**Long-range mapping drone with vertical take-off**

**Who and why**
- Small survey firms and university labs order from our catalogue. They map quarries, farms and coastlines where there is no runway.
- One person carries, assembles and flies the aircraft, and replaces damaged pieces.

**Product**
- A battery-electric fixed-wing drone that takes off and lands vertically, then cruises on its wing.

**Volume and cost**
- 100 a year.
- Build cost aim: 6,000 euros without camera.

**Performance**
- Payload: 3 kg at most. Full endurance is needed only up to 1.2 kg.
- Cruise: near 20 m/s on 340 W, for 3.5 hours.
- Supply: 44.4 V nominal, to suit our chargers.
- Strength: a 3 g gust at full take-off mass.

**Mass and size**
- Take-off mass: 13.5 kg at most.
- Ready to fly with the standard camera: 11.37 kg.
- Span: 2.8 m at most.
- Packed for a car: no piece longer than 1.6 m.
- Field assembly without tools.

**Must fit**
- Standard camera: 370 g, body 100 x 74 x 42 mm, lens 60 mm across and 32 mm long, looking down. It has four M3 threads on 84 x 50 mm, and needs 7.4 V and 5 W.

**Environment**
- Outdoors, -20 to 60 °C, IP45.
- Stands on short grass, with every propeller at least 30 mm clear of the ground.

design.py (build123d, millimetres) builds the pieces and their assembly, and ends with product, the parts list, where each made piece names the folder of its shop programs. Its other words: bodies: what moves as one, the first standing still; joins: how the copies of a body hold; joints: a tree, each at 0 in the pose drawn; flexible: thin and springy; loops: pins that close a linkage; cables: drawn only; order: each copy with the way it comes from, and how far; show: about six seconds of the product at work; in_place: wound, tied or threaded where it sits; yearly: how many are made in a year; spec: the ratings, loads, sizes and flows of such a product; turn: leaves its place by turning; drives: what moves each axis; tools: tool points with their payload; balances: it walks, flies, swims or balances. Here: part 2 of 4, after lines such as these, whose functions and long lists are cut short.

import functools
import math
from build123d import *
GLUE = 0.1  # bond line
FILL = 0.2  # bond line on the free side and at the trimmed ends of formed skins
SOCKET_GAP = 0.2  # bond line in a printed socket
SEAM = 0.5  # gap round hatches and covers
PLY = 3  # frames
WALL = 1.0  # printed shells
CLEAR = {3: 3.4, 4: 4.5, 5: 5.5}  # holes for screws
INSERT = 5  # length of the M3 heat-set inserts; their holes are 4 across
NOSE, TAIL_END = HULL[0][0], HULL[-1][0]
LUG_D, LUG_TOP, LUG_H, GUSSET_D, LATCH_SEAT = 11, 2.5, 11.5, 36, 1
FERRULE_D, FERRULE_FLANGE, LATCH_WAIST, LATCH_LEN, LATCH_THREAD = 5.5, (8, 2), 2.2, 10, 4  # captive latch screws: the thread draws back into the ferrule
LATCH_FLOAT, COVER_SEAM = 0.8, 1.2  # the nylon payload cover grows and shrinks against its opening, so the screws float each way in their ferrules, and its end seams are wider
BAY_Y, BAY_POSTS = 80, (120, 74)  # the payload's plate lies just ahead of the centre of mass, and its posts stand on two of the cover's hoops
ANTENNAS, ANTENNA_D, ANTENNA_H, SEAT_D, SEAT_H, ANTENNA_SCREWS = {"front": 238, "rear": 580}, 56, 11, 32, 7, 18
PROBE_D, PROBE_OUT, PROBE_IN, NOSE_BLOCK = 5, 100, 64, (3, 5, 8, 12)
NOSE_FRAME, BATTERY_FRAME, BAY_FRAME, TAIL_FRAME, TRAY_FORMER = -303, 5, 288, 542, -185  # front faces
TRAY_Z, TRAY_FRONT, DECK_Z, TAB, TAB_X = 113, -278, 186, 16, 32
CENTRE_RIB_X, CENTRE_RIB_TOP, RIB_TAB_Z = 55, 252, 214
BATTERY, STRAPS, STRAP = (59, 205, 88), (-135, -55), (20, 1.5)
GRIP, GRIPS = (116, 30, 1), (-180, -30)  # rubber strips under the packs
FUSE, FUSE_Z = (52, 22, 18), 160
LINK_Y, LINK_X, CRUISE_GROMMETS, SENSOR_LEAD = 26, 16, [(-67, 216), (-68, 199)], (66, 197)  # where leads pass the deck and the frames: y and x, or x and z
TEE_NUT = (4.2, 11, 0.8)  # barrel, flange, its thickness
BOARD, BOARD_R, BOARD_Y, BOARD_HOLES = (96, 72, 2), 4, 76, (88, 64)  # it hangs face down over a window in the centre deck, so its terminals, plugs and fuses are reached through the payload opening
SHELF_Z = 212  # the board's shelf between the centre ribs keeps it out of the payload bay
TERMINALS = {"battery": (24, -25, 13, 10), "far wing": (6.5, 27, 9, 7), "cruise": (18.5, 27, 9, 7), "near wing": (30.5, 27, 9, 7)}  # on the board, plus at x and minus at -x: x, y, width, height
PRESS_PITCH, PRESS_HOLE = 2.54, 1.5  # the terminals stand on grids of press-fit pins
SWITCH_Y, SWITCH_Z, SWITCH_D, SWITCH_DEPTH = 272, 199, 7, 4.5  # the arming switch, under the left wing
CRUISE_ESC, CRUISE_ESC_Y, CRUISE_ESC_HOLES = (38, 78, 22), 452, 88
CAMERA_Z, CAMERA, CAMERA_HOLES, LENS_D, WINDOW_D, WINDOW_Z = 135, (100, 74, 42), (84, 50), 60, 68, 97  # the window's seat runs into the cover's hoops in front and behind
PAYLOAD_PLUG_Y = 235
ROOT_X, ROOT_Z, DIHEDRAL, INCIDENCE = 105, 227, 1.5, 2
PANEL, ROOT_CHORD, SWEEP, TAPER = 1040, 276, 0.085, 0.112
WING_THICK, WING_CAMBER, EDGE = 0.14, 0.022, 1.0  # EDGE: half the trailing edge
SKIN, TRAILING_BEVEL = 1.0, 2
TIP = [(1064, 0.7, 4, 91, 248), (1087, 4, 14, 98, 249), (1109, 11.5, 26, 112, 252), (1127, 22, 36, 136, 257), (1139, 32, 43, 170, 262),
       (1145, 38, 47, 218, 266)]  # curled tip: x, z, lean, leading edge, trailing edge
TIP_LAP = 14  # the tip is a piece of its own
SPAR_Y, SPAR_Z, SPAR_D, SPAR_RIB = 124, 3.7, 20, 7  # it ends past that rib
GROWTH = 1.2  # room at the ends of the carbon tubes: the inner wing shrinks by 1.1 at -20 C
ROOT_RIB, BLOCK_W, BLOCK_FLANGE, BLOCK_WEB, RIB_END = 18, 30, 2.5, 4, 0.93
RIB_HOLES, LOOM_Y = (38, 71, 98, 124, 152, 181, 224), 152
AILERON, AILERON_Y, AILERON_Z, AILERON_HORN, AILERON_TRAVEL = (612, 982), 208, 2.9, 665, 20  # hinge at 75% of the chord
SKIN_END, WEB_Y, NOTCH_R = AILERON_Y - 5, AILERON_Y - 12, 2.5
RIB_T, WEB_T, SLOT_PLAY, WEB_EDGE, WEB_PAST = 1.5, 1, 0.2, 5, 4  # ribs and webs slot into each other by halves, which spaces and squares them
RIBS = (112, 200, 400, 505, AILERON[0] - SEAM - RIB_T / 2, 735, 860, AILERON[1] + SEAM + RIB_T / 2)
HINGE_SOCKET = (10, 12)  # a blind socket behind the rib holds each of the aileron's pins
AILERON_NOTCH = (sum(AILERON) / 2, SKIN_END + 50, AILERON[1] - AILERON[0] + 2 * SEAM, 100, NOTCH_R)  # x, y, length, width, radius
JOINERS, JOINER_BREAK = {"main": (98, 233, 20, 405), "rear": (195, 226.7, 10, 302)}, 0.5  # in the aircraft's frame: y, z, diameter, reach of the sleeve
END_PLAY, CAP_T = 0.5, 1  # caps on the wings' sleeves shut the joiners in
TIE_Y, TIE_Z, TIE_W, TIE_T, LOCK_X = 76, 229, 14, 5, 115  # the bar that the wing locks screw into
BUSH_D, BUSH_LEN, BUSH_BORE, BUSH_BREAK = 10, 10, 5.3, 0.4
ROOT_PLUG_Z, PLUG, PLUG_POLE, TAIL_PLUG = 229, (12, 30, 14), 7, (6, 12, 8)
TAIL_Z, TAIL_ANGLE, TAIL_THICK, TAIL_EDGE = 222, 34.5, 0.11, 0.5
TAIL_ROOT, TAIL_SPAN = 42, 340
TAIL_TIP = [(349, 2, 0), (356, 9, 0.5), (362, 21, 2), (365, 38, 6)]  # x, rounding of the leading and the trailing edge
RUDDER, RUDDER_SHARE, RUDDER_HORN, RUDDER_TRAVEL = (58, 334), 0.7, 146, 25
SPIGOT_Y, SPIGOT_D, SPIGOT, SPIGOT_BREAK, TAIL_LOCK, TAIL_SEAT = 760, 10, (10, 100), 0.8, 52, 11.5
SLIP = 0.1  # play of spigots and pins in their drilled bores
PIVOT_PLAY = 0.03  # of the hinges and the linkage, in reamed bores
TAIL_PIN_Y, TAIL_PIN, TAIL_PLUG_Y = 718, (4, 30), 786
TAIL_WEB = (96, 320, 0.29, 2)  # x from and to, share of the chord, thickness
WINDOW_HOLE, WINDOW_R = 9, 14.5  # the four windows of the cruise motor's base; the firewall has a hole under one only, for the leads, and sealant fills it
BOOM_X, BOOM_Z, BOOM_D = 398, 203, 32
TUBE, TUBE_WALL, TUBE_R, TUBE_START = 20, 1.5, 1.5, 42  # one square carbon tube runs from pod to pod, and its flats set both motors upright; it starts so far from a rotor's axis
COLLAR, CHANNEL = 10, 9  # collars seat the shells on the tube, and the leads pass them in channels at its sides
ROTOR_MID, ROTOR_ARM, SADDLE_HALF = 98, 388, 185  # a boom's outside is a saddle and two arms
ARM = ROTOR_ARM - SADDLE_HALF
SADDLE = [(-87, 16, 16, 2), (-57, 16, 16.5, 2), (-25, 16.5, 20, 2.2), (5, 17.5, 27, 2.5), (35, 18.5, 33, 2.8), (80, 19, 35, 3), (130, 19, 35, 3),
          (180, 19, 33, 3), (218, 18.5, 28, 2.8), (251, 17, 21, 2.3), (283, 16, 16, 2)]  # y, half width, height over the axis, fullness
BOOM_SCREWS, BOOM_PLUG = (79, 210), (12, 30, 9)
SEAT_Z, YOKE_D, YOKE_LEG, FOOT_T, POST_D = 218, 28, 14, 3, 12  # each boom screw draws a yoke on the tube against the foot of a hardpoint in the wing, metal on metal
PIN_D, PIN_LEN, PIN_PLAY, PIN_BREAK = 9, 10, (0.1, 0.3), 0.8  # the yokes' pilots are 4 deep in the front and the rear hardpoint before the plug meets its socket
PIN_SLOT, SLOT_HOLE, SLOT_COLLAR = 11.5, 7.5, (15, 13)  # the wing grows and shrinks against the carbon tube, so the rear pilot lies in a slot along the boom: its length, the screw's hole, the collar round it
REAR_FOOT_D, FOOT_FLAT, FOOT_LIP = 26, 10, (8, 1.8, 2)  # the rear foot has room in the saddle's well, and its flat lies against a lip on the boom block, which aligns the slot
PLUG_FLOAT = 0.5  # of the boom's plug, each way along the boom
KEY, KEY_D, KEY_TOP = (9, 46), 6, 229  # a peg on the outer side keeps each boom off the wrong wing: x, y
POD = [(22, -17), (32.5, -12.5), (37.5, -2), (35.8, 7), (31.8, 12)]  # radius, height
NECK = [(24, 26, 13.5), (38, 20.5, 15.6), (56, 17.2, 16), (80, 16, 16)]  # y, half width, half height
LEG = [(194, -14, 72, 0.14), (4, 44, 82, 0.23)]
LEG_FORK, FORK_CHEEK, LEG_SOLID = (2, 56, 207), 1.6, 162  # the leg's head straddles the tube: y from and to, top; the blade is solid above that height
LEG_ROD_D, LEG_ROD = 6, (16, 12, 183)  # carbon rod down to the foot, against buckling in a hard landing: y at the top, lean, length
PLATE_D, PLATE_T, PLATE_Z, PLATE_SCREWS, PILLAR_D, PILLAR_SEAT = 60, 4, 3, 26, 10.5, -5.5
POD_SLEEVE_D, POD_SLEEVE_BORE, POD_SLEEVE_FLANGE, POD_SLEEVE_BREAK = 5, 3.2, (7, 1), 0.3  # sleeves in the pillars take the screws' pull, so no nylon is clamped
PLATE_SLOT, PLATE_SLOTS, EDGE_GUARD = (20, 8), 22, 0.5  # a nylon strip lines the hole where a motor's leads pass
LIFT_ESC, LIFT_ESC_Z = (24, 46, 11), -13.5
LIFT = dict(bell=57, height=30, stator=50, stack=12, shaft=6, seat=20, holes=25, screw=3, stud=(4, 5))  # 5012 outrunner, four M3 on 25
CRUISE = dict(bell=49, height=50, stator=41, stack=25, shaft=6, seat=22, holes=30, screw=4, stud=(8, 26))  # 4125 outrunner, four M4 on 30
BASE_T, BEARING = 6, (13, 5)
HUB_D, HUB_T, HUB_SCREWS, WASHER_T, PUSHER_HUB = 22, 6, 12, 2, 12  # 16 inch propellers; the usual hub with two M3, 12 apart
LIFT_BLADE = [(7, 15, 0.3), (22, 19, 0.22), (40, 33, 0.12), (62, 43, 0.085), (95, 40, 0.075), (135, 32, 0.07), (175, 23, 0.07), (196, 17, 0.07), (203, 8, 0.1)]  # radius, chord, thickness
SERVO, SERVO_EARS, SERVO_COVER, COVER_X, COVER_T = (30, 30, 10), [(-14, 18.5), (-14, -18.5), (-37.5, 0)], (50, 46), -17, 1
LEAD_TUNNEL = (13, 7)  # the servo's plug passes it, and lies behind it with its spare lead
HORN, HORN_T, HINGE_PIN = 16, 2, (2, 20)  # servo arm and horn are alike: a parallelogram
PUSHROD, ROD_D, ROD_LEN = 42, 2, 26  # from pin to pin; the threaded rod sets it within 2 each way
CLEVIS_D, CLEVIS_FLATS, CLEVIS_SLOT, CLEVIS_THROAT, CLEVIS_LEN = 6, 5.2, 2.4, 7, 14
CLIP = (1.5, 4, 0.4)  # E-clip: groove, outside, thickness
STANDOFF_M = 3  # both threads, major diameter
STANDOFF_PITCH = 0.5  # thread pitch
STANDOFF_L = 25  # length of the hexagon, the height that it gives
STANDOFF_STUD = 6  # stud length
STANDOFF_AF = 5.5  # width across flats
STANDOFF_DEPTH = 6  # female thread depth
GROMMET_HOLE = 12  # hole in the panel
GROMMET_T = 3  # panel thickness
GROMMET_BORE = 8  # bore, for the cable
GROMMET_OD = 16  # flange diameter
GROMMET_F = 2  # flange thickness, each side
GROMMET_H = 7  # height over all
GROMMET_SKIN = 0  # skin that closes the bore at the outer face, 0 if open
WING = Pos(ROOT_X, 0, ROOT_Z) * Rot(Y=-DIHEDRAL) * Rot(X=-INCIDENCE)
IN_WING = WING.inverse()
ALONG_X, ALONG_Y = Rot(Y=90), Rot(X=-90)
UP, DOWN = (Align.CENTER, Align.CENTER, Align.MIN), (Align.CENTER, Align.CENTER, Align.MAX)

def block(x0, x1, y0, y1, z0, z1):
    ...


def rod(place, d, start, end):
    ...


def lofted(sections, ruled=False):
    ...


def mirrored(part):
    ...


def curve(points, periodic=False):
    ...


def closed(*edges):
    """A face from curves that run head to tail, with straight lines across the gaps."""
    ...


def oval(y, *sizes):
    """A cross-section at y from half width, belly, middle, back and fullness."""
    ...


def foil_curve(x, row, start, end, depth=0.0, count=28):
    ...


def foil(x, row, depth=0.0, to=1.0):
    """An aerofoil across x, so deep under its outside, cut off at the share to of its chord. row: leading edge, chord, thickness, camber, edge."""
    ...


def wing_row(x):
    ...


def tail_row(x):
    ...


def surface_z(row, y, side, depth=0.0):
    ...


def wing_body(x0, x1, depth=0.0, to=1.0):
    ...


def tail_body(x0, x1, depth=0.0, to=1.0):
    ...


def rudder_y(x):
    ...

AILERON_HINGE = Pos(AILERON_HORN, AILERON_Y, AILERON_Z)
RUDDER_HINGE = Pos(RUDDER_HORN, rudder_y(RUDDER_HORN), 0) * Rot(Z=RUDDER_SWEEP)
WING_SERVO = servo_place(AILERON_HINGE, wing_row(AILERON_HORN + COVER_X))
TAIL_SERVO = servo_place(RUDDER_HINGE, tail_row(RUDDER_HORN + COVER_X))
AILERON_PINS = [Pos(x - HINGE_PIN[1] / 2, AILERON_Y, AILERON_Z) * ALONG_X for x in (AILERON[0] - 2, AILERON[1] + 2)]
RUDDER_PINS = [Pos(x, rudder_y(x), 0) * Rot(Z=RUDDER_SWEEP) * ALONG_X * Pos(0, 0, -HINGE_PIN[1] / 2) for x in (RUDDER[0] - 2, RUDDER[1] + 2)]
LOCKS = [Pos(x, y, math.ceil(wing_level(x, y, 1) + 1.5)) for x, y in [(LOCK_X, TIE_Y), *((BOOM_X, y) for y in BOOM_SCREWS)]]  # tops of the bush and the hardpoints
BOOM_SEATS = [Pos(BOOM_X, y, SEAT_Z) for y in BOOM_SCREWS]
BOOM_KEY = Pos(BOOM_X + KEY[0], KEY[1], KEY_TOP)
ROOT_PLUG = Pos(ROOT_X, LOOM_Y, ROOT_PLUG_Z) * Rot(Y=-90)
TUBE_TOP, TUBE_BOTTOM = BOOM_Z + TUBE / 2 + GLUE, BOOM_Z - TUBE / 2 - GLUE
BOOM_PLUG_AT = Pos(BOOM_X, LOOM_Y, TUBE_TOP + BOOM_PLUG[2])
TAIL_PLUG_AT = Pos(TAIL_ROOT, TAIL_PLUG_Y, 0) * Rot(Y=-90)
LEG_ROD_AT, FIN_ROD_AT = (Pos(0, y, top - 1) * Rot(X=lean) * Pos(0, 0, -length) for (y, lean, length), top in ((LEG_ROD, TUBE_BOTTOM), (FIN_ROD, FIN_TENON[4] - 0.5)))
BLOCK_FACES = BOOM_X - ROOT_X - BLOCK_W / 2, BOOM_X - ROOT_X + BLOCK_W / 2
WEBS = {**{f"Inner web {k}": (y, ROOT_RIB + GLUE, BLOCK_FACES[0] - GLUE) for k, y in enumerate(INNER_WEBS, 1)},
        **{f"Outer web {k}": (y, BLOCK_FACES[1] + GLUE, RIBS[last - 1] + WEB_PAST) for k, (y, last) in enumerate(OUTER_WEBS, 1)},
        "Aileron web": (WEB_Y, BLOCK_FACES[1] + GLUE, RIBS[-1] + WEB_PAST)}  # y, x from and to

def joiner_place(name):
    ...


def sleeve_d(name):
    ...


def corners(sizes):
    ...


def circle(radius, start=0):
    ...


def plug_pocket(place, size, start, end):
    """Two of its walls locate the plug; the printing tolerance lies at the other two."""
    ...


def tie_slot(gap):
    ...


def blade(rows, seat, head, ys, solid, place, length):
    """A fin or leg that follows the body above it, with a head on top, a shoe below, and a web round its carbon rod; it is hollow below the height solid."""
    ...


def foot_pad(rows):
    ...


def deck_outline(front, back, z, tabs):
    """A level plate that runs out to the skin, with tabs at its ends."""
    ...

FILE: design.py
def make_centre_deck():
    with BuildPart() as deck:
        with BuildSketch():
            add(deck_outline(BATTERY_FRAME + PLY, BAY_FRAME, DECK_Z, [(TAB_X, BATTERY_FRAME + PLY), (2 * TAB_X + 6, BATTERY_FRAME + PLY), (58, BAY_FRAME)]))
            with Locations((0, BOARD_Y)):
                RectangleRounded(BOARD[0] + 2, BOARD[1] + 2, BOARD_R + 1, mode=Mode.SUBTRACT)  # the board passes it
            with Locations((LINK_X, LINK_Y), (-LINK_X, LINK_Y)):
                Circle(GROMMET_HOLE / 2, mode=Mode.SUBTRACT)
            with Locations((0, PAYLOAD_PLUG_Y)):
                Rectangle(TAIL_PLUG[0] + 2 * GLUE, TAIL_PLUG[1] + 2 * GLUE, mode=Mode.SUBTRACT)
            with Locations((0, 166)):
                RectangleRounded(84, 88, 14, mode=Mode.SUBTRACT)
            with Locations((76, 100), (-76, 100)):
                SlotOverall(150, 20, rotation=90, mode=Mode.SUBTRACT)
        extrude(amount=PLY)
    return deck.part


def make_board_shelf():
    """Tabbed into both centre ribs; the power board hangs under it."""
    with BuildPart() as shelf:
        with BuildSketch():
            Rectangle(2 * CENTRE_RIB_X - PLY - 2 * GLUE, BOARD[1] + 8)
            Rectangle(2 * CENTRE_RIB_X + PLY, TAB)
            Rectangle(BOARD[0] - 6, BOARD[1] - 6, mode=Mode.SUBTRACT)  # air to the board's back
            with Locations(*corners(BOARD_HOLES)):
                RectangleRounded(16, 16, 6)
                Circle(TEE_NUT[0] / 2 + GLUE, mode=Mode.SUBTRACT)
        extrude(amount=PLY)
    return shelf.part


def make_avionics_deck():
    with BuildPart() as deck:
        with BuildSketch():
            add(deck_outline(BAY_FRAME + PLY, TAIL_FRAME, DECK_Z, [(18, BAY_FRAME + PLY), (18, TAIL_FRAME)]))
            with Locations((0, CRUISE_ESC_Y)):
                RectangleRounded(26, 64, 8, mode=Mode.SUBTRACT)  # air to the controller's underside
                with GridLocations(0, CRUISE_ESC_HOLES, 1, 2):
                    Circle(TEE_NUT[0] / 2 + GLUE, mode=Mode.SUBTRACT)
        extrude(amount=PLY)
    return deck.part


def make_centre_rib():
    """Takes the joiners' sleeves and leads the wing's load into both frames; drawn in y and z."""
    with BuildPart() as rib:
        with BuildSketch():
            with Locations((BATTERY_FRAME + PLY, DECK_Z + PLY)):
                Rectangle(BAY_FRAME - BATTERY_FRAME - PLY, CENTRE_RIB_TOP - DECK_Z - PLY, align=Align.MIN)
            with Locations((BATTERY_FRAME + PLY, RIB_TAB_Z), (BAY_FRAME, RIB_TAB_Z)):
                Rectangle(2 * PLY, TAB)
            for name, (y, z, *_) in JOINERS.items():
                with Locations((y, z)):
                    Circle(sleeve_d(name) / 2 + GLUE, mode=Mode.SUBTRACT)
            with Locations((TIE_Y, TIE_Z + TIE_T / 2)):
                Rectangle(TIE_W + 0.2, TIE_T + 0.2, mode=Mode.SUBTRACT)
            with Locations((BOARD_Y, SHELF_Z + PLY / 2)):
                Rectangle(TAB + 0.4, PLY + 0.4, mode=Mode.SUBTRACT)
            with Locations((38, 220), (LOOM_Y - 2, 220), (248, 220)):
                RectangleRounded(44, 42, 12, mode=Mode.SUBTRACT)
        extrude(amount=PLY / 2, both=True)
    return rib.part


def make_camera_plate():
    with BuildPart() as plate:
        with BuildSketch():
            RectangleRounded(BAY_POSTS[0] + 14, BAY_POSTS[1] + 14, 7)
            Circle(LENS_D / 2 + 2, mode=Mode.SUBTRACT)
            with Locations(*corners(BAY_POSTS), *corners(CAMERA_HOLES)):
                Circle(CLEAR[3] / 2, mode=Mode.SUBTRACT)
        extrude(amount=-PLY)
    return plate.part


def make_board_guard():
    """Keeps fingers and payload off the board's terminals."""
    with BuildPart() as guard:
        with BuildSketch():
            RectangleRounded(BOARD[0] + 2, BOARD[1] + 2, BOARD_R + 1)
            with Locations(*corners(BOARD_HOLES)):
                Circle(CLEAR[3] / 2, mode=Mode.SUBTRACT)
        extrude(amount=-PLY)
    return guard.part


def make_wing_tie():
    with BuildPart() as bar:
        with BuildSketch():
            RectangleRounded(2 * LOCK_X + TIE_W, TIE_W, 4)
            with GridLocations(2 * LOCK_X, 0, 2, 1):
                Circle(5 / 2, mode=Mode.SUBTRACT)  # M5
        extrude(amount=TIE_T)
    return bar.part


def press_pins(width):
    count = round(width / PRESS_PITCH)
    return GridLocations(PRESS_PITCH, PRESS_PITCH, count, count)


def make_power_board():
    with BuildPart() as board:
        with BuildSketch():
            RectangleRounded(*BOARD[:2], BOARD_R)
            with Locations(*corners(BOARD_HOLES)):
                Circle(1.6, mode=Mode.SUBTRACT)
            for x, y, width, _ in TERMINALS.values():
                with Locations((x, y), (-x, y)), press_pins(width):
                    Circle(PRESS_HOLE / 2, mode=Mode.SUBTRACT)
        extrude(amount=BOARD[2])
    return board.part


# ---------------------------------------------------------------- wing

def skin_lines(x, side, below=0.0):
    """Outside and inside of a skin, and the points where its bevelled trailing edge meets the chord plane (the inner one so far past it)."""
    row = wing_row(x)
    end, edge = side * math.sqrt(1 - TRAILING_BEVEL / row[1]), Vector(x, row[0] + row[1], 0)
    outside, inside = foil_curve(x, row, 0, end, count=16), foil_curve(x, row, end, 0, SKIN, count=16)
    return outside, inside, edge, inside @ 0 + (edge - outside @ 1) * ((inside @ 0).Z + side * below) / (outside @ 1).Z


def skin_section(x, side):
    outside, inside, edge, foot = skin_lines(x, side)
    return closed(outside, Edge.make_line(edge, foot), inside)


def in_plan(place):
    """x and y in the wing's frame of a place on the aircraft."""
    return tuple((IN_WING * place).position)[:2]


def skin_holes(side):
    """Openings of the upper or lower skin: x, y, length, width, radius."""
    if side > 0:
        return [(*in_plan(p), d + 1, d + 1, (d + 1) / 2) for p, d in zip(LOCKS, (BUSH_D, POST_D, POST_D))]
    cover = (WING_SERVO * Pos(COVER_X, 0, -SERVO[2] / 2)).position
    return [*((*in_plan(p), d + 2, d + 2, d / 2 + 1) for p, d in zip((*BOOM_SEATS, BOOM_KEY), (YOKE_D, YOKE_D, KEY_D))), (*in_plan(BOOM_PLUG_AT), BOOM_PLUG[0] + 3, BOOM_PLUG[1] + 3, NOTCH_R),
            (cover.X, cover.Y, SERVO_COVER[0] + 2 * SEAM, SERVO_COVER[1] + 2 * SEAM, 4 + SEAM)]


@functools.cache
def wing_skin(side):
    with BuildPart() as skin:
        loft([skin_section(x, side) for x in (FILL, PANEL - FILL)], ruled=True)
        with BuildSketch():
            for x, y, length, width, radius in (AILERON_NOTCH, *skin_holes(side)):
                with Locations((x, y)):
                    if 2 * radius < length:
                        RectangleRounded(length, width, radius)
                    else:
                        Circle(radius)
        extrude(amount=40, both=True, mode=Mode.SUBTRACT)
    return skin.part


def make_wing_upper_skin_left():
    return wing_skin(1)


def make_wing_lower_skin_left():
    return wing_skin(-1)


def make_wing_upper_skin_right():
    return mirrored(wing_skin(1))


def make_wing_lower_skin_right():
    return mirrored(wing_skin(-1))


def wing_room(x, y):
    """Bottom and top of the room between the skins."""
    return [surface_z(wing_row(x), y, side, SKIN + GLUE) for side in (-1, 1)]


def wing_middle(x, y):
    return sum(wing_room(x, y)) / 2


def crosses(name, x):
    """Whether that web is slotted into the rib at x; the ribs ahead of the aileron only end on its web."""
    return WEBS[name][1] < x < WEBS[name][2] and not (name == "Aileron web" and AILERON[0] < x < AILERON[1])


def make_rib(number):
    """Drawn in y and z, with slots from above for the webs; the carbon tubes slide in their holes"""
    x = RIBS[number - 1]
    row, short = wing_row(x + RIB_T / 2), AILERON[0] < x < AILERON[1]
    webs = [y for name, (y, *_) in WEBS.items() if crosses(name, x)]
    tubes = [(SPAR_Y, SPAR_Z, SPAR_D + 2 * GLUE)] if number <= SPAR_RIB else []
    for name, (y, z, _, reach) in JOINERS.items():
        if x + ROOT_X < reach:
            tubes.append((*tuple((IN_WING * Pos(x + ROOT_X, y, z)).position)[1:], sleeve_d(name) + 0.3))
    with BuildPart() as rib:
        with BuildSketch():
            add(Plane.YZ.to_local_coords(foil(0, row, SKIN + GLUE, RIB_END)))
            if short:
                with Locations((WEB_Y - WEB_T / 2 - GLUE, 0)):
                    Rectangle(100, 50, align=(Align.MIN, Align.CENTER), mode=Mode.SUBTRACT)
            with Locations(*[(y, wing_middle(x, y)) for y in webs]):
                Rectangle(WEB_T + SLOT_PLAY, 40, align=(Align.CENTER, Align.MIN), mode=Mode.SUBTRACT)
            for y, z, d in tubes:
                with Locations((y, z)):
                    Circle(d / 2, mode=Mode.SUBTRACT)
            for y in (y for y in RIB_HOLES if row[0] + 16 < y < row[0] + 0.85 * row[1]):
                low, high = wing_room(x, y)
                d = min(round(high - low - 8), 19)
                if d > 5 and all(abs(y - at) > (d + size) / 2 + 2 for at, _, size in tubes):
                    with Locations((y, (high + low) / 2)):
                        Circle(d / 2, mode=Mode.SUBTRACT)
            if x > AILERON[0] - RIB_T and not short:
                with Locations((AILERON_Y, AILERON_Z)):
                    Circle((HINGE_PIN[0] + GLUE) / 2, mode=Mode.SUBTRACT)
        extrude(amount=RIB_T / 2, both=True)
    return rib.part


def web_holes(name):
    """Lightening holes, evenly spaced between the ribs: x, z, diameter. Ahead of the aileron the web shuts the wing, and has none."""
    y, start, end = WEBS[name]
    posts, holes = [start, *(x for x in RIBS if start < x < end), end], []
    for a, b in zip(posts, posts[1:]):
        low, high = wing_room(b, y)
        d = round(high - low - 2 * WEB_EDGE)
        count = int((b - a - WEB_EDGE) / (d + WEB_EDGE))
        if d > 5 and not (name == "Aileron web" and b > AILERON[0]):
            holes += [(x, wing_middle(x, y), d) for x in (a + (b - a) * (k + 0.5) / count for k in range(count))]
    return holes


def make_web(name):
    """Stands between the skins along the span and keeps both from buckling; drawn in x and z, with slots from below for the ribs"""
    y, start, end = WEBS[name]
    xs = [start + (end - start) * k / 12 for k in range(13)]
    bottom, top = ([(x, pick(wing_room(x, y + face * WEB_T / 2)[k] for face in (-1, 1))) for x in xs] for k, pick in enumerate((max, min)))
    with BuildPart() as web:
        with BuildSketch():
            add(closed(curve(bottom), curve(top[::-1])))
            with Locations(*[(x, wing_middle(x, y)) for x in RIBS if crosses(name, x)]):
                Rectangle(RIB_T + SLOT_PLAY, 40, align=(Align.CENTER, Align.MAX), mode=Mode.SUBTRACT)
            for x, z, d in web_holes(name):
                with Locations((x, z)):
                    Circle(d / 2, mode=Mode.SUBTRACT)
        extrude(amount=WEB_T / 2, both=True)
    return web.part


def make_hinge_socket():
    """Bonded behind a rib; its blind bore and the aileron's shut the pin in"""
    with BuildPart() as socket:
        Cylinder(HINGE_SOCKET[0] / 2, HINGE_SOCKET[1], align=DOWN)
        Cylinder((HINGE_PIN[0] + GLUE) / 2, HINGE_PIN[1] / 2 + 0.5, align=DOWN, mode=Mode.SUBTRACT)
    return socket.part


def thick_rib(x0, x1, windows, start):
    """A printed rib that fills the wing, with windows from start outward"""
    with BuildPart() as rib:
        add(wing_body(x0, x1, SKIN + GLUE, RIB_END))
        room = wing_body(x0 - 2, x1 + 2, SKIN + 1.5, RIB_END - 0.04)
        add([room & block(start, x1 + 1, y0, y1, -40, 40) for y0, y1 in windows], mode=Mode.SUBTRACT)
        add(rod(Pos(0, SPAR_Y, SPAR_Z) * ALONG_X, SPAR_D + 2 * SOCKET_GAP, max(start, PLY), x1 + 1), mode=Mode.SUBTRACT)
    return rib.part


def bush_bore(lock, depth):
    return rod(IN_WING * lock, BUSH_D + 2 * SOCKET_GAP, -BUSH_LEN, 3) + rod(IN_WING * lock, CLEAR[5], -depth, 0)


@functools.cache
def make_root_rib_left():
    with BuildPart() as rib:
        add(thick_rib(0, ROOT_RIB, [(0, 64), (LOOM_Y - PLUG[1] / 2 - 1, 186), (205, 260)], PLY))
        add([rod(IN_WING * joiner_place(name), sleeve_d(name) + 2 * SOCKET_GAP, 0, 2 * ROOT_X) for name in JOINERS], mode=Mode.SUBTRACT)
        add([IN_WING * tie_slot(2 * SOCKET_GAP), bush_bore(LOCKS[0], 33), plug_pocket(IN_WING * ROOT_PLUG, PLUG, -2 * PLUG[2], 2)], mode=Mode.SUBTRACT)
    return rib.part


@functools.cache
def make_boom_block_left():
    """The rib over the boom: it grips the spar, ends the main sleeve, and takes both hardpoints and the boom's socket. Behind the spar it is a channel with its web on the outer side."""
    x0, x1 = BLOCK_FACES
    plug, rear, (width, length, height) = IN_WING * BOOM_PLUG_AT, IN_WING * BOOM_SEATS[1], BOOM_PLUG
    channel = wing_body(x0 - 2, x1 + 2, SKIN + BLOCK_FLANGE, 0.85) & block(x0 - 1, x1 - BLOCK_WEB, SPAR_Y + SPAR_D / 2 + 4, BOOM_SCREWS[1] - POST_D, -40, 40)
    with BuildPart() as rib:
        add(thick_rib(x0, x1, [(0, BOOM_SCREWS[0] - YOKE_D / 2 - 3), (BOOM_SCREWS[1] + YOKE_D / 2 + 3, 260)], x0 - 1))
        add(channel - plug * block(1 - width / 2, BLOCK_W, -length, length / 2 + 2, -height, height + 2), mode=Mode.SUBTRACT)
        add(rod(IN_WING * joiner_place("main"), sleeve_d("main") + 3 * GLUE, 0, JOINERS["main"][3] + GLUE + CAP_T + GROWTH), mode=Mode.SUBTRACT)
        add(rod(rear, REAR_FOOT_D, FOOT_T, 2 * FOOT_T))
        for seat in BOOM_SEATS:
            add([rod(IN_WING * seat, BLOCK_W + 2, -5, FOOT_T), rod(IN_WING * seat, POST_D + 2 * SOCKET_GAP, 0, 45)], mode=Mode.SUBTRACT)
        add(rod(rear, SLOT_COLLAR[0] + 2 * SOCKET_GAP, 0, SLOT_COLLAR[1] + SOCKET_GAP), mode=Mode.SUBTRACT)
        with Locations(rear * Pos(0, FOOT_FLAT + SOCKET_GAP, FOOT_T)):
            Box(*FOOT_LIP, align=(Align.CENTER, Align.MIN, Align.MAX))
        add([plug_pocket(plug, BOOM_PLUG, -height, height + GLUE), rod(IN_WING * BOOM_KEY, KEY_D + 2, -15, 1)], mode=Mode.SUBTRACT)
        add(plug_pocket(plug, (width, length + 2 * PLUG_FLOAT), -height, 0), mode=Mode.SUBTRACT)
        add(rod(plug * Pos(0, 0, height / 2 + 1) * ALONG_X, 6, 0, BLOCK_W), mode=Mode.SUBTRACT)  # the aileron's lead
    return rib.part


def make_root_rib_right():
    return mirrored(make_root_rib_left())


def make_boom_block_right():
    return mirrored(make_boom_block_left())


def make_sleeve_cap(name):
    with BuildPart() as cap:
        Cylinder(sleeve_d(name) / 2, CAP_T, align=UP)
    return cap.part


def make_screw_bush():
    with BuildPart() as bush:
        Cylinder(BUSH_D / 2, BUSH_LEN, align=DOWN)
        chamfer(bush.edges().filter_by(GeomType.CIRCLE), BUSH_BREAK)
        Hole(BUSH_BORE / 2)
    return bush.part


def hardpoint_sizes(k):
    """Length, and the width of the pilot's bore or slot, of the front (0) or the rear one."""
    return LOCKS[k + 1].position.Z - SEAT_Z, PIN_D + PIN_PLAY[k]


def make_front_hardpoint():
    """A post through the wing, with a wide foot for the boom's yoke"""
    length, bore = hardpoint_sizes(0)
    with BuildPart() as post:
        Cylinder(YOKE_D / 2, FOOT_T, align=UP)
        Cylinder(POST_D / 2, length, align=UP)
        chamfer(post.edges().group_by(Axis.Z)[-1], BUSH_BREAK)
        Cylinder(bore / 2, PIN_LEN + 0.5, align=UP, mode=Mode.SUBTRACT)
        chamfer(post.edges().group_by(Axis.Z)[0].sort_by(SortBy.RADIUS)[0], PIN_BREAK)
        Hole(BUSH_BORE / 2)
    return post.part


def make_rear_hardpoint():
    """Its slot holds the boom's pilot sideways only"""
    length, width = hardpoint_sizes(1)
    with BuildPart() as post:
        Cylinder(REAR_FOOT_D / 2, FOOT_T, align=UP)
        Cylinder(SLOT_COLLAR[0] / 2, SLOT_COLLAR[1], align=UP)
        Cylinder(POST_D / 2, length, align=UP)
        chamfer(post.edges().group_by(Axis.Z)[-1], BUSH_BREAK)
        with Locations((0, FOOT_FLAT)):
            Box(REAR_FOOT_D, REAR_FOOT_D, FOOT_T, align=(Align.CENTER, Align.MIN, Align.MIN), mode=Mode.SUBTRACT)
        with BuildSketch():
            SlotOverall(PIN_SLOT, width, rotation=90)
        extrude(amount=PIN_LEN + 0.5, mode=Mode.SUBTRACT)
        chamfer(post.faces().sort_by(Axis.Z)[0].inner_wires()[0].edges(), PIN_BREAK)
        Hole(SLOT_HOLE / 2)
    return post.part


def tip_sections(rows, depth=0.0, to=1.0):
    rows = [(PANEL, 0, 0, wing_row(PANEL)[0], sum(wing_row(PANEL)[:2])), *rows]
    return [Pos(x, 0, z) * Rot(Y=-lean) * foil(0, (lead, trail - lead, WING_THICK * (1 - lean / 130), WING_CAMBER, EDGE), depth, to) for x, z, lean, lead, trail in rows]


@functools.cache
def make_wing_tip_left():
    with BuildPart() as tip:
        loft(tip_sections(TIP))
        add(wing_body(PANEL - TIP_LAP, PANEL + 1, SKIN + GLUE, RIB_END))
        add(lofted(tip_sections(TIP[:4], WALL + 0.1, 0.88)) & block(PANEL + 3, 1200, 0, 300, -30, 60), mode=Mode.SUBTRACT)
        add(wing_body(PANEL - TIP_LAP - 1, PANEL + 5, SKIN + GLUE + WALL, 0.84), mode=Mode.SUBTRACT)
    return tip.part


def make_wing_tip_right():
    return mirrored(make_wing_tip_left())


def flap_section(x, row, y, depth=0.0, to=1.0):
    """A control surface from its round nose, centred on the hinge at y, to the trailing edge."""
    start, end = math.sqrt((y - row[0]) / row[1]), math.sqrt(to)
    top, bottom = foil_curve(x, row, start, end, depth, 4), foil_curve(x, row, -end, -start, depth, 4)
    a, b = bottom @ 1, top @ 0
    return closed(top, bottom, Edge.make_three_point_arc(a, (x, y - (b.Z - a.Z) / 2, (a.Z + b.Z) / 2), b))


def flap(span, row, hinge_y, hinge, servo, pins):
    """Aileron or ruddervator: hollow, with a horn below and a bore for the hinge pin at each end."""
    horn = Plane(Pos(hinge.position) * Pos(-servo.position) * servo * Rot(Y=90) * Rot(Z=90))  # x aft, y up
    middle = sum(span) / 2
    with BuildPart() as surface:
        loft([flap_section(x, row(x), hinge_y(x)) for x in span], ruled=True)
        with BuildSketch(horn):
            Polygon((0.5, -2), (-2.4, -HORN), (2.4, -HORN - 1), (18, -2), align=None)
            with Locations((0, -HORN)):
                Circle(3)
                Circle((ROD_D + PIVOT_PLAY) / 2, mode=Mode.SUBTRACT)
        extrude(amount=HORN_T / 2, both=True)
        for ends in ((span[0] + 13, middle - 0.6), (middle + 0.6, span[1] - 13)):
            loft([flap_section(x, row(x), hinge_y(x), WALL - 0.1, 0.91) for x in ends], ruled=True, mode=Mode.SUBTRACT)
        add([rod(p, HINGE_PIN[0] + PIVOT_PLAY, -1, HINGE_PIN[1] + 1) for p in pins], mode=Mode.SUBTRACT)
        for x in span:  # the powder runs out here
            add(rod(Pos(x, hinge_y(x) + 7, hinge.position.Z - 0.2) * ALONG_X, 4, -15, 15), mode=Mode.SUBTRACT)
    return surface.part


@functools.cache
def make_aileron_left():
    return flap(AILERON, wing_row, lambda x: AILERON_Y, AILERON_HINGE, WING_SERVO, AILERON_PINS)


def make_aileron_right():
    return mirrored(make_aileron_left())


def servo_block(place):
    return place * block(COVER_X - SERVO_COVER[0] / 2 - 4, COVER_X + SERVO_COVER[0] / 2 + 4, -SERVO_COVER[1] / 2 - 4, SERVO_COVER[1] / 2 + 4, -15, SERVO[2] / 2 + 1.3)


def servo_pocket(place):
    """Room for a wing servo of 30 x 30 x 10, its ears, arm, cover and lead."""
    with BuildPart() as pocket:
        with BuildSketch(Plane.XY.offset(1.5 - SERVO[2] / 2)):
            with Locations((COVER_X, 0)):
                RectangleRounded(SERVO_COVER[0] + 0.6, SERVO_COVER[1] + 0.6, 4.3)
        extrude(amount=-12)
        add(block(-SERVO[0] - 4.3, 4, -SERVO[1] / 2 - 0.3, SERVO[1] / 2 + 0.3, -SERVO[2], SERVO[2] / 2 + 0.2))
        add(block(-SERVO[0] - 20, -SERVO[0], 3, 3 + LEAD_TUNNEL[0], -LEAD_TUNNEL[1] / 2, LEAD_TUNNEL[1] / 2))
        with Locations(*SERVO_EARS):
            Cylinder(0.85, 9)
    return place * pocket.part


@functools.cache
def make_servo_frame_left():
    with BuildPart() as frame:
        add(servo_block(WING_SERVO))
        add(wing_body(AILERON[0] - 10, AILERON_HORN + 20, SKIN + GLUE, RIB_END), mode=Mode.INTERSECT)
        add(servo_pocket(WING_SERVO), mode=Mode.SUBTRACT)
    return frame.part


def make_servo_frame_right():
    return mirrored(make_servo_frame_left())


def make_servo_cover():
    with BuildPart() as cover:
        with BuildSketch():
            with Locations((COVER_X, 0)):
                RectangleRounded(*SERVO_COVER, 4)
            SlotOverall(18, 4, rotation=90, mode=Mode.SUBTRACT)
            with Locations(*SERVO_EARS):
                Circle(1.2, mode=Mode.SUBTRACT)
        extrude(amount=COVER_T)
    return cover.part


# ---------------------------------------------------------------- tail

@functools.cache
def make_tail_panel_left():
    tip = [(x, tail_row(x)[0] + front, tail_row(x)[1] - front - back) for x, front, back in [(TAIL_SPAN, 0, 0), *TAIL_TIP]]
    gap = (RUDDER[0] - 1, RUDDER[1] + 1)
    lock = Pos(TAIL_LOCK, SPIGOT_Y, TAIL_SEAT)
    with BuildPart() as room:
        add(tail_body(TAIL_ROOT + 2, TAIL_SPAN - 4, WALL - 0.1, 0.63))
        add(block(0, SPIGOT[1] + 6, SPIGOT_Y - SPIGOT_D / 2 - 2, SPIGOT_Y + SPIGOT_D / 2 + 2, -20, 20), mode=Mode.SUBTRACT)
        add(block(0, TAIL_ROOT + TAIL_PIN[1] / 2 + 3, TAIL_PIN_Y - 4, TAIL_PIN_Y + 4, -20, 20), mode=Mode.SUBTRACT)
        add(servo_block(TAIL_SERVO), mode=Mode.SUBTRACT)
        with BuildSketch():  # spar web
            Polygon(*[(x, tail_row(x)[0] + TAIL_WEB[2] * tail_row(x)[1] + side * TAIL_WEB[3] / 2) for side in (-1, 1) for x in TAIL_WEB[:2][::-side]], align=None)
        extrude(amount=20, both=True, mode=Mode.SUBTRACT)
    with BuildPart() as panel:
        add(tail_body(TAIL_ROOT, TAIL_SPAN))
        loft([foil(x, (lead, chord, TAIL_THICK * (1 - (x - TAIL_SPAN) / 90), 0, TAIL_EDGE)) for x, lead, chord in tip])
        add(rod(lock, 8, -4, 0))
        add(room.part, mode=Mode.SUBTRACT)
        with BuildSketch():  # the ruddervator's notch and its round cove
            Polygon(*[(x, rudder_y(x) - 3.8) for x in gap], *[(x, TAIL_END) for x in gap[::-1]], align=None)
        extrude(amount=20, both=True, mode=Mode.SUBTRACT)
        loft([Face(Wire.make_circle(surface_z(tail_row(x), rudder_y(x), 1) + 0.6, Plane((x, rudder_y(x), 0), z_dir=(1, 0, 0)))) for x in gap], mode=Mode.SUBTRACT)
        add([rod(p, HINGE_PIN[0] + GLUE, -6, HINGE_PIN[1] + 20) for p in RUDDER_PINS], mode=Mode.SUBTRACT)
        add(rod(Pos(0, SPIGOT_Y, 0) * ALONG_X, SPIGOT_D + SLIP, 0, SPIGOT[1] + 0.5), mode=Mode.SUBTRACT)
        add(rod(Pos(0, TAIL_PIN_Y, 0) * ALONG_X, TAIL_PIN[0] + 2 * SLIP, 0, TAIL_ROOT + TAIL_PIN[1] / 2 + 1), mode=Mode.SUBTRACT)
        add(rod(Pos(0, (TAIL_PIN_Y + SPIGOT_Y) / 2, 0) * ALONG_X, 10, 0, TAIL_ROOT + 4), mode=Mode.SUBTRACT)  # the powder runs out here
        add([rod(lock, CLEAR[3], -TAIL_SEAT, 1), plug_pocket(TAIL_PLUG_AT, TAIL_PLUG, -2 * TAIL_PLUG[2], 1), servo_pocket(TAIL_SERVO)], mode=Mode.SUBTRACT)
    return panel.part


def make_tail_panel_right():
    return mirrored(make_tail_panel_left())


@functools.cache
def make_ruddervator_left():
    return flap(RUDDER, tail_row, rudder_y, RUDDER_HINGE, TAIL_SERVO, RUDDER_PINS)


def make_ruddervator_right():
    return mirrored(make_ruddervator_left())


def make_tail_spigot():
    with BuildPart() as pin:
        Cylinder(SPIGOT_D / 2, SPIGOT[1] - SPIGOT[0], align=UP)
        chamfer(pin.edges().filter_by(GeomType.CIRCLE), SPIGOT_BREAK)
        with Locations(Pos(0, 0, TAIL_LOCK - SPIGOT[0]) * ALONG_X):
            Cylinder(3 / 2, 2 * SPIGOT_D, mode=Mode.SUBTRACT)  # M3 for the lock screw
    return pin.part


# ---------------------------------------------------------------- booms

@functools.cache
def saddle_body():
    return lofted([oval(y, half, BOOM_Z - BOOM_D / 2, BOOM_Z, BOOM_Z + high, full) for y, half, high, full in SADDLE])


def wing_seat(gap):
    """The wing's underside over the boom, with a gap, and all above it."""
    sections = []
    for x in (BOOM_X - ROOT_X - 30, BOOM_X - ROOT_X + 30):
        under = foil_curve(x, wing_row(x), -1, 0, -gap, count=16)
        sections.append(closed(under, Edge.make_line(under @ 1 + Vector(0, -1, 40), under @ 0 + Vector(0, 0, 40))))
    return Pos(-BOOM_X, 0, 0) * WING * lofted(sections, ruled=True)

def tube_way(start, end):
    """Along y: the tube's socket, whose flat floor lies on the tube and clocks the shell, and the channels for the leads."""
    half = TUBE / 2 + SOCKET_GAP
    return [block(-half, half, start, end, -TUBE / 2 - GLUE, half + GLUE), rod(ALONG_Y, BOOM_D - 2 * WALL, start, end) & block(-BOOM_D, BOOM_D, start, end, -CHANNEL / 2, CHANNEL / 2)]


def leg_fork(grow=0.0):
    half = TUBE / 2 + SOCKET_GAP + FORK_CHEEK + grow
    return block(-half, half, LEG_FORK[0] - grow, LEG_FORK[1] + grow, BOOM_Z - BOOM_D, LEG_FORK[2])


@functools.cache
def make_boom_saddle_left():
    """A fairing between the tube and the wing, with wells for the yokes and the plug, and the key; x = 0 is the boom's axis."""
    here, start, end, wall = Pos(-BOOM_X, 0, 0), SADDLE[0][0], SADDLE[-1][0], WALL + 0.1
    with BuildPart() as room:
        loft([oval(y, half - wall, BOOM_Z - BOOM_D / 2 + wall, BOOM_Z, BOOM_Z + high - wall, full) for y, half, high, full in SADDLE])
        add(block(-30, 30, start + COLLAR, end - COLLAR, 0, 300), mode=Mode.INTERSECT)
        add(wing_seat(SEAM + wall), mode=Mode.SUBTRACT)
        add([rod(here * p, YOKE_D + 3, TUBE_TOP - SEAT_Z, 10) for p in BOOM_SEATS], mode=Mode.SUBTRACT)
        add(rod(here * BOOM_KEY, KEY_D + 2, TUBE_TOP - KEY_TOP, 0), mode=Mode.SUBTRACT)
        add([block(-TUBE / 2, TUBE / 2, y - 1.5, y + 1.5, TUBE_TOP, 240) for y in (LOOM_Y - BOOM_PLUG[1] / 2 - 1, LOOM_Y + BOOM_PLUG[1] / 2 + 1)], mode=Mode.SUBTRACT)
    with BuildPart() as saddle:
        add(saddle_body())
        add(wing_seat(SEAM), mode=Mode.SUBTRACT)
        with Locations(here * BOOM_KEY):
            Cylinder(KEY_D / 2, KEY_TOP - TUBE_TOP - 1, align=DOWN)
        chamfer(saddle.edges().filter_by(GeomType.CIRCLE).sort_by(lambda e: (e.arc_center - (here * BOOM_KEY).position).length)[0], PIN_BREAK)
        add(room.part, mode=Mode.SUBTRACT)
        for way in tube_way(start - 1, end + 1):
            add(Pos(0, 0, BOOM_Z) * way, mode=Mode.SUBTRACT)
        add([rod(here * p, YOKE_D + 3 * SOCKET_GAP, -YOKE_LEG, 10) for p in BOOM_SEATS], mode=Mode.SUBTRACT)
        add([leg_fork(SOCKET_GAP), plug_pocket(here * BOOM_PLUG_AT, BOOM_PLUG, -BOOM_PLUG[2] - 1, 5)], mode=Mode.SUBTRACT)
    return saddle.part


def make_boom_saddle_right():
    return mirrored(make_boom_saddle_left())


def make_boom_yoke():
    """Straddles the tube and is bonded to three of its flats; z = 0 is its seat"""
    with BuildPart() as yoke:
        Cylinder(YOKE_D / 2, SEAT_Z - TUBE_TOP + YOKE_LEG, align=DOWN)
        Cylinder(PIN_D / 2, PIN_LEN, align=UP)
        chamfer(yoke.edges().group_by(Axis.Z)[-1], PIN_BREAK)
        with Locations((0, 0, TUBE_TOP - SEAT_Z)):
            Box(TUBE + 2 * GLUE, YOKE_D, YOKE_LEG, align=DOWN, mode=Mode.SUBTRACT)
        Hole(5 / 2)  # M5
    return yoke.part


def make_fin_leg():
    """Its head is a fork, flush with the saddle's belly, that is bonded straight to the tube."""
    half = TUBE / 2 + SOCKET_GAP
    with BuildPart() as leg:
        add(blade(LEG, saddle_body() - leg_fork(), leg_fork() & saddle_body(), (LEG_FORK[0] + 6, LEG_FORK[1] - 12), LEG_SOLID, LEG_ROD_AT, LEG_ROD[2]))
        add(block(-half, half, LEG_FORK[0] - 1, LEG_FORK[1] + 1, TUBE_BOTTOM, 300), mode=Mode.SUBTRACT)
    return leg.part


def make_leg_pad():
    return foot_pad(LEG)


def pod_profile(wall=0.0):
    side = [(r - wall, z + wall * (k < 2)) for k, (r, z) in enumerate(POD)]
    return Plane.XZ * closed(curve(side), Edge.make_line((0, side[-1][1]), (0, side[0][1])))


def make_boom_arm():
    """A round sleeve over the carbon tube that swells into the motor's pod; the controller lies in the pod with its fins over an opening, between two air slots."""
    pillars = [p * Pos(0, 0, PLATE_Z) for p in circle(PLATE_SCREWS, 45)]
    with BuildPart() as room:
        revolve(pod_profile(1.6), Axis.Z)
        add([rod(p, PILLAR_D, -30, 0) for p in pillars], mode=Mode.SUBTRACT)
        with Locations((9, 0, LIFT_ESC_Z), (-9, 0, LIFT_ESC_Z)):
            Box(4, 40, 10, align=DOWN, mode=Mode.SUBTRACT)
    with BuildPart() as arm:
        revolve(pod_profile(), Axis.Z)
        loft([oval(y, half, -high, 0, high, 2) for y, half, high in NECK])
        extrude(oval(NECK[-1][0], BOOM_D / 2, -BOOM_D / 2, 0, BOOM_D / 2, 2), ARM - NECK[-1][0], dir=(0, 1, 0))
        add(room.part, mode=Mode.SUBTRACT)
        add(rod(Location(), PLATE_D + 0.8, PLATE_Z, 20), mode=Mode.SUBTRACT)
        for way in (tube_way(TUBE_START, ARM + 1)[0], tube_way(NECK[0][0] + 2, ARM + 1)[1], rod(ALONG_Y, BOOM_D - 2 * WALL + 0.1, NECK[-1][0] + 2, ARM - COLLAR)):
            add(way, mode=Mode.SUBTRACT)
        shoulder = PILLAR_SEAT + POD_SLEEVE_FLANGE[1] + GLUE - PLATE_Z
        add([rod(p, POD_SLEEVE_D + 2 * SOCKET_GAP, -30, 1) + rod(p, POD_SLEEVE_FLANGE[0] + 3 * SOCKET_GAP, -30, shoulder) for p in pillars], mode=Mode.SUBTRACT)
        with BuildSketch(Plane.XY.offset(LIFT_ESC_Z)):
            RectangleRounded(13, 34, 4)
            with GridLocations(34, 0, 2, 1):
                SlotOverall(22, 5, rotation=90)
        extrude(amount=-8, mode=Mode.SUBTRACT)
    return arm.part


def make_pod_sleeve():
    with BuildPart() as sleeve:
        Cylinder(POD_SLEEVE_FLANGE[0] / 2, POD_SLEEVE_FLANGE[1], align=UP)
        Cylinder(POD_SLEEVE_D / 2, PLATE_Z - PILLAR_SEAT, align=UP)
        chamfer(sleeve.edges().group_by(Axis.Z)[-1] + sleeve.edges().group_by(Axis.Z)[0], POD_SLEEVE_BREAK)
        Hole(POD_SLEEVE_BORE / 2)
    return sleeve.part


def make_motor_plate():
    with BuildPart() as plate:
        with BuildSketch():
            Circle(PLATE_D / 2)
            Circle(6.5, mode=Mode.SUBTRACT)
            with Locations(*circle(LIFT["holes"] / 2, 45)):
                Circle(CLEAR[3] / 2, mode=Mode.SUBTRACT)
            with Locations(*circle(PLATE_SCREWS, 45)):
                Circle(3 / 2, mode=Mode.SUBTRACT)  # M3
            with Locations(*circle(PLATE_SLOTS)):
                SlotOverall(*PLATE_SLOT, rotation=90, mode=Mode.SUBTRACT)  # leads and cooling air
        extrude(amount=PLATE_T)
    return plate.part


def make_propeller_washer():
    with BuildPart() as washer:
        with BuildSketch():
            Circle(HUB_D / 2)
            with GridLocations(HUB_SCREWS, 0, 2, 1):
                Circle(CLEAR[3] / 2, mode=Mode.SUBTRACT)
        extrude(amount=WASHER_T)
    return washer.part


# ---------------------------------------------------------------- bought units

def make_motor_base(m):
    with BuildPart() as base:
        Cylinder(m["bell"] / 2 - 3, BASE_T, align=UP)
        with Locations(*circle(m["bell"] / 2 - 2, 45)):
            Cylinder(7, 3 * BASE_T, mode=Mode.SUBTRACT)
        if m is CRUISE:
            with Locations(*circle(WINDOW_R, 45)):
                Hole(WINDOW_HOLE / 2)  # its base is a cross of four arms
        Cylinder(BEARING[0] / 2 + 2.5, m["height"] - 7, align=UP)  # bearing tube
        with Locations(*circle(m["holes"] / 2)):
            Hole(m["screw"] / 2)
        Hole(BEARING[0] / 2 - 1)
        add([rod(Location(), BEARING[0], -1, 1 + BEARING[1]), rod(Location(), BEARING[0], m["height"] - 7 - BEARING[1], m["height"])], mode=Mode.SUBTRACT)
    return base.part


def make_motor_windings(m):
    with BuildPart() as stator:
        with Locations((0, 0, (BASE_T + m["height"] - 6) / 2)):
            Cylinder(m["stator"] / 2, m["stack"])
            Cylinder(m["stator"] / 2 - 1.5, m["stack"] + 4.5)
            Hole(BEARING[0] / 2 + 2.5)
            with PolarLocations(m["stator"] * 0.45, 12):
                Box(m["stator"] * 0.3, 2, m["height"], mode=Mode.SUBTRACT)
    return stator.part


def make_motor_bearing():
    with BuildPart() as bearing:
        Cylinder(BEARING[0] / 2, BEARING[1], align=UP)
        Hole(LIFT["shaft"] / 2 + 0.02)
    return bearing.part


def make_motor_bell(m):
    """The steel ring, lined with 14 magnets."""
    with BuildPart() as bell:
        with BuildSketch(Plane.XY.offset(BASE_T + 0.5)):
            Circle(m["bell"] / 2)
            Circle(m["stator"] / 2 + 0.3, mode=Mode.SUBTRACT)
            with PolarLocations(m["stator"] / 2, 14):
                Rectangle(4, 2, mode=Mode.SUBTRACT)
        extrude(amount=m["height"] - BASE_T - 9)
    return bell.part


def make_motor_cap(m):
    """The bell's spoked top, with the shaft and the propeller's seat."""
    top = m["height"]
    with BuildPart() as cap:
        with BuildSketch(Plane.XZ):
            Polygon((0, 1), (m["shaft"] / 2, 1), (m["shaft"] / 2, top - 7), (m["seat"] / 2, top - 6), (m["stator"] / 2 + 0.3, top - 6), (m["stator"] / 2 + 0.3, top - 8.5),
                    (m["bell"] / 2, top - 8.5), (m["bell"] / 2 - 1.5, top - 4.5), (m["seat"] / 2, top - 3), (m["seat"] / 2, top),
                    (m["stud"][0] / 2, top), (m["stud"][0] / 2, top + m["stud"][1]), (0, top + m["stud"][1]), align=None)
        revolve(axis=Axis.Z)
        with BuildSketch():
            with PolarLocations((m["seat"] + m["stator"]) / 4 + 0.5, 6, 30):
                RectangleRounded((m["stator"] - m["seat"]) / 2 - 4, m["stator"] / 5, 2)
        extrude(amount=top, mode=Mode.SUBTRACT)
        if m is LIFT:
            with Locations((HUB_SCREWS / 2, 0, top), (-HUB_SCREWS / 2, 0, top)):
                Cylinder(3 / 2, 5, align=DOWN, mode=Mode.SUBTRACT)
    return cap.part


def make_propeller(rows, pitch, hub, bore, hand=1):
    """Two twisted blades along x that thrust toward +z when turned anticlockwise (hand 1) or clockwise (hand -1) about it."""
    sections = []
    for r, chord, thick in rows:
        angle = min(math.degrees(math.atan(pitch / (2 * math.pi * r))), r * pitch / 280)
        lead = min(0.36 * chord + 3, 0.5 * chord)
        sections.append(Pos(r, 0, hub / 2) * Rot(X=angle) * Rot(Z=180) * foil(0, (-lead, chord, thick, 0.03, 0.2)))
    one = lofted(sections) if hand > 0 else lofted(sections).mirror(Plane.XZ)
    with BuildPart() as propeller:
        Cylinder(HUB_D / 2, hub, align=UP)
        add([one, one.rotate(Axis.Z, 180)])
        Hole(bore / 2 + 0.05)
        if rows is LIFT_BLADE:
            with GridLocations(HUB_SCREWS, 0, 2, 1):
                Hole(1.6)
    return propeller.part


def make_servo_case():
    with BuildPart() as case:
        with Locations((-4 - SERVO[0] / 2, 0, 0)):
            Box(*SERVO)
        with BuildSketch(Plane.XY.offset(-SERVO[2] / 2)):
            with Locations(*SERVO_EARS):
                RectangleRounded(7.6, 7.6, 1.5)
                Circle(1.2, mode=Mode.SUBTRACT)
        extrude(amount=1.5)
        add(rod(ALONG_X, 5.1, -10, 0), mode=Mode.SUBTRACT)
    return case.part


def make_servo_arm():
    with BuildPart() as arm:
        add([rod(ALONG_X, 5, -10, -3), rod(ALONG_X, 7, -3.9, 1)])
        with BuildSketch(Plane.YZ):
            with Locations((0, -HORN / 2)):
                SlotCenterToCenter(HORN, 5, rotation=90)
            with Locations((0, -HORN)):
                Circle((ROD_D + PIVOT_PLAY) / 2, mode=Mode.SUBTRACT)
        extrude(amount=HORN_T / 2, both=True)
    return arm.part


def make_pushrod():
    with BuildPart() as stud:
        Cylinder(ROD_D / 2, ROD_LEN, align=DOWN)
    return stud.part


def make_clevis():
    """A fork whose pin lies along x; the rod screws in from +y."""
    with BuildPart() as fork:
        add(rod(ALONG_Y, CLEVIS_D, -CLEVIS_D / 2, CLEVIS_LEN))
        chamfer(fork.edges().group_by(Axis.Y)[0], 1)
        add(block(-CLEVIS_FLATS / 2, CLEVIS_FLATS / 2, -CLEVIS_D, 2 * CLEVIS_LEN, -CLEVIS_D, CLEVIS_D), mode=Mode.INTERSECT)
        Box(CLEVIS_SLOT, 2 * CLEVIS_THROAT, 2 * CLEVIS_D, mode=Mode.SUBTRACT)
        add([rod(ALONG_X, ROD_D + PIVOT_PLAY, -CLEVIS_D, CLEVIS_D), rod(ALONG_Y, ROD_D, CLEVIS_THROAT, CLEVIS_LEN)], mode=Mode.SUBTRACT)
    return fork.part


def make_clevis_pin():
    groove = CLEVIS_FLATS + 0.05
    with BuildPart() as pin:
        Cylinder(ROD_D - 0.25, 0.8, align=UP)
        Cylinder(ROD_D / 2, groove + 1.3, align=DOWN)
        with BuildSketch(Plane.XY.offset(-groove)):
            Circle(ROD_D)
            Circle(CLIP[0] / 2, mode=Mode.SUBTRACT)
        extrude(amount=-CLIP[2] - 0.05, mode=Mode.SUBTRACT)
    return pin.part


def make_clip():
    """An E-clip, open toward +y."""
    with BuildPart() as clip:
        with BuildSketch():
            Circle(CLIP[1] / 2)
            Circle(CLIP[0] / 2, mode=Mode.SUBTRACT)
            Rectangle(0.85 * CLIP[0], CLIP[1], align=(Align.CENTER, Align.MIN), mode=Mode.SUBTRACT)
        extrude(amount=CLIP[2])
    return clip.part


def make_tee_nut():
    """Its four prongs, which bite into the plywood, are left off"""
    with BuildPart() as nut:
        Cylinder(TEE_NUT[1] / 2, TEE_NUT[2], align=UP)
        Cylinder(TEE_NUT[0] / 2, PLY - 0.2, align=DOWN)
        Hole(3 / 2)
    return nut.part


def make_standoff():
    up, down = (Align.CENTER, Align.CENTER, Align.MIN), (Align.CENTER, Align.CENTER, Align.MAX)
    with BuildPart() as standoff:
        Cylinder(0.59 * STANDOFF_AF, STANDOFF_L, align=up)
        chamfer(standoff.edges().filter_by(GeomType.CIRCLE), 0.08 * STANDOFF_AF)  # turned ends, which cut the hexagon's corners
        with BuildSketch():
            RegularPolygon(STANDOFF_AF / 2, 6, major_radius=False, rotation=30)
        extrude(amount=STANDOFF_L, mode=Mode.INTERSECT)
        with Locations((0, 0, STANDOFF_L)):
            Cylinder(STANDOFF_M / 2, STANDOFF_DEPTH, align=down, mode=Mode.SUBTRACT)  # female thread, at its major diameter
        Cylinder(STANDOFF_M / 2 - 0.65 * STANDOFF_PITCH, 1.5 * STANDOFF_PITCH, align=down)  # undercut
        with Locations((0, 0, -1.5 * STANDOFF_PITCH)):
            Cylinder(STANDOFF_M / 2, STANDOFF_STUD - 1.5 * STANDOFF_PITCH, align=down)  # stud
        chamfer(standoff.edges().group_by(Axis.Z)[0], 0.6 * STANDOFF_PITCH)
    return standoff.part


def make_grommet():
    with BuildPart() as grommet:
        with Locations((0, 0, GROMMET_F / 2), (0, 0, -GROMMET_T - GROMMET_F / 2)):
            Cylinder(GROMMET_OD / 2, GROMMET_F)
        fillet(grommet.edges(), 0.4 * GROMMET_F)
        with Locations((0, 0, -GROMMET_T / 2)):
            Cylinder(GROMMET_HOLE / 2, GROMMET_T)  # the groove that the panel sits in
        with Locations((0, 0, GROMMET_F - GROMMET_SKIN)):
            Cylinder(GROMMET_BORE / 2, GROMMET_H - GROMMET_SKIN, align=(Align.CENTER, Align.CENTER, Align.MAX), mode=Mode.SUBTRACT)
        rims = grommet.edges().filter_by(GeomType.CIRCLE).filter_by(lambda e: abs(e.radius - GROMMET_BORE / 2) < 0.01).sort_by(Axis.Z)
        fillet(rims[:1] if GROMMET_SKIN else rims, 0.2 * GROMMET_F)
    return grommet.part


def make_fuse_holder():
    """A base and a clip-on cover, over a fuse on two M5 studs."""
    with BuildPart() as holder:
        add(make_case((*FUSE[:2], FUSE[2] / 3), 3))
        add(make_case((FUSE[0] - 2, FUSE[1] - 2, FUSE[2]), 3))
        chamfer(holder.edges().group_by(Axis.Z)[-1], 1.5)
    return holder.part


def make_case(size, radius=2, fins=0):
    """The housing of a bought module, standing on z = 0."""
    with BuildPart() as case:
        with BuildSketch():
            RectangleRounded(*size[:2], radius)
        extrude(amount=size[2])
        if fins:
            with Locations((0, 0, size[2])):
                with GridLocations(size[0] / (fins + 1), 0, fins, 1):
                    Box(2, size[1] - 12, size[2] / 2, mode=Mode.SUBTRACT)
    return case.part


def make_cruise_controller():
    with BuildPart() as controller:
        add(make_case(CRUISE_ESC, fins=7))
        with BuildSketch():
            SlotCenterToCenter(CRUISE_ESC_HOLES, 12, rotation=90)
            with GridLocations(0, CRUISE_ESC_HOLES, 1, 2):
                Circle(CLEAR[3] / 2, mode=Mode.SUBTRACT)
        extrude(amount=2)
    return controller.part


def make_camera():
    with BuildPart() as camera:
        add(make_case(CAMERA, 5))
        Cylinder(LENS_D / 2, 32, align=DOWN)
        with Locations(*corners(CAMERA_HOLES)):
            Cylinder(3 / 2, 7, align=UP, mode=Mode.SUBTRACT)
    return camera.part


def make_strap():
    width, height = 2 * BATTERY[0], BATTERY[2] + GRIP[2] + PLY
    with BuildPart() as strap:
        with BuildSketch(Plane.XZ):
            with Locations((0, height / 2)):
                RectangleRounded(width + 2 * STRAP[1], height + 2 * STRAP[1], STRAP[1])
                Rectangle(width, height, mode=Mode.SUBTRACT)
        extrude(amount=STRAP[0] / 2, both=True)
    return strap.part


def make_plug(size, floats=0):
    """Keyed plug; it mates toward +z, and floats so far each way along y."""
    with BuildPart() as plug:
        Box(*size, align=DOWN)
        Box(size[0] - 3, size[1] - 3 - 2 * floats, size[2] / 2, align=UP)
        chamfer(plug.edges().group_by(Axis.Z)[-1], 0.5)
    return plug.part


def make_socket(size):
    with BuildPart() as socket:
        Box(*size, align=UP)
        Box(size[0] - 2.8, size[1] - 2.8, size[2] / 2 + 0.5, align=UP, mode=Mode.SUBTRACT)
    return socket.part


def make_antenna():
    with BuildPart() as puck:
        with BuildSketch(Plane.XZ) as profile:
            Polygon((0, 0), (SEAT_D / 2, 0), (ANTENNA_D / 2, 4.5), (ANTENNA_D / 2, ANTENNA_H - 2), (SEAT_D / 2, ANTENNA_H), (0, ANTENNA_H), align=None)
            fillet(profile.vertices().group_by(Axis.X)[-1], 2)
        revolve(axis=Axis.Z)
        with Locations((0, 0, ANTENNA_H)):
            with GridLocations(0, ANTENNA_SCREWS, 1, 2):
                CounterBoreHole(CLEAR[3] / 2, 3, ANTENNA_H - 7)
    return puck.part


def make_tube(d, bore, length, lead=0.0):
    with BuildPart() as tube:
        Cylinder(d / 2, length, align=UP)
        if lead:
            chamfer(tube.edges().filter_by(GeomType.CIRCLE), lead)
        if bore:
            Hole(bore / 2)
    return tube.part


def make_boom_tube():
    with BuildPart() as tube:
        with BuildSketch():
            RectangleRounded(TUBE, TUBE, TUBE_R)
            Rectangle(TUBE - 2 * TUBE_WALL, TUBE - 2 * TUBE_WALL, mode=Mode.SUBTRACT)
        extrude(amount=ROTOR_ARM - TUBE_START, both=True)
    return tube.part


def make_edge_guard():
    with BuildPart() as strip:
        with BuildSketch():
            SlotOverall(*(size - GLUE for size in PLATE_SLOT))
            SlotOverall(*(size - GLUE - 2 * EDGE_GUARD for size in PLATE_SLOT), mode=Mode.SUBTRACT)
        extrude(amount=PLATE_T)
    return strip.part


def make_insert():
    with BuildPart() as insert:
        Cylinder(4 / 2, INSERT, align=DOWN)
        Hole(3 / 2)
    return insert.part


def make_latch_ferrule():
    """The retainer that keeps the screw in it is not drawn"""
    with BuildPart() as ferrule:
        Cylinder(FERRULE_FLANGE[0] / 2, FERRULE_FLANGE[1], align=UP)
        Cylinder(FERRULE_D / 2, LATCH_SEAT + LUG_TOP, align=DOWN)
        Hole(LATCH_WAIST / 2 + LATCH_FLOAT)
        with Locations((0, 0, FERRULE_FLANGE[1] / 2)):
            Cylinder(3 / 2 + LATCH_FLOAT, LATCH_LEN, align=DOWN, mode=Mode.SUBTRACT)
    return ferrule.part


def make_latch_screw():
    with BuildPart() as screw:
        add(make_thumb_screw(LATCH_WAIST, LATCH_LEN, FERRULE_FLANGE[0], 3.5))
        with Locations((0, 0, -LATCH_LEN)):
            Cylinder(3 / 2, LATCH_THREAD, align=UP)
    return screw.part


def make_probe():
    with BuildPart() as probe:
        add(make_tube(PROBE_D, 0, PROBE_OUT + PROBE_IN))
        fillet(probe.edges().group_by(Axis.Z)[-1], 1.5)
        Hole(0.8)
    return probe.part


def make_switch():
    with BuildPart() as switch:
        Cylinder(4.75, 10, align=DOWN)
        Cylinder(SWITCH_D / 2, 6, align=UP)
        Cylinder(2, 9, align=UP)
    return switch.part


def make_thumb_screw(d, length, head, height):
    with BuildPart() as screw:
        Cylinder(head / 2, height, align=UP)
        chamfer(screw.edges().group_by(Axis.Z)[-1], head / 12)
        with Locations((0, 0, height * 0.65)):
            with PolarLocations(head / 2, 18):
                Cylinder(head / 30, height * 0.75, mode=Mode.SUBTRACT)  # knurl
        Cylinder(d / 2, length, align=DOWN)
    return screw.part


def make_screw(d, length, head, height, dome=False):
    with BuildPart() as screw:
        Cylinder(head / 2, height, align=UP)
        fillet(screw.edges().group_by(Axis.Z)[-1], height * (0.8 if dome else 0.1))
        Cylinder(d / 2, length, align=DOWN)
        with BuildSketch(Plane.XY.offset(height)):
            RegularPolygon(d / 3 if dome else d * 0.4, 6, major_radius=False)
        extrude(amount=-height * 0.55, mode=Mode.SUBTRACT)
    return screw.part


def make_nut(d, flats, thread, height):
    with BuildPart() as nut:
        with BuildSketch():
            RegularPolygon(flats / 2, 6, major_radius=False)
        extrude(amount=thread)
        Cylinder(flats * 0.47, height, align=UP)
        Hole(d / 2)
    return nut.part
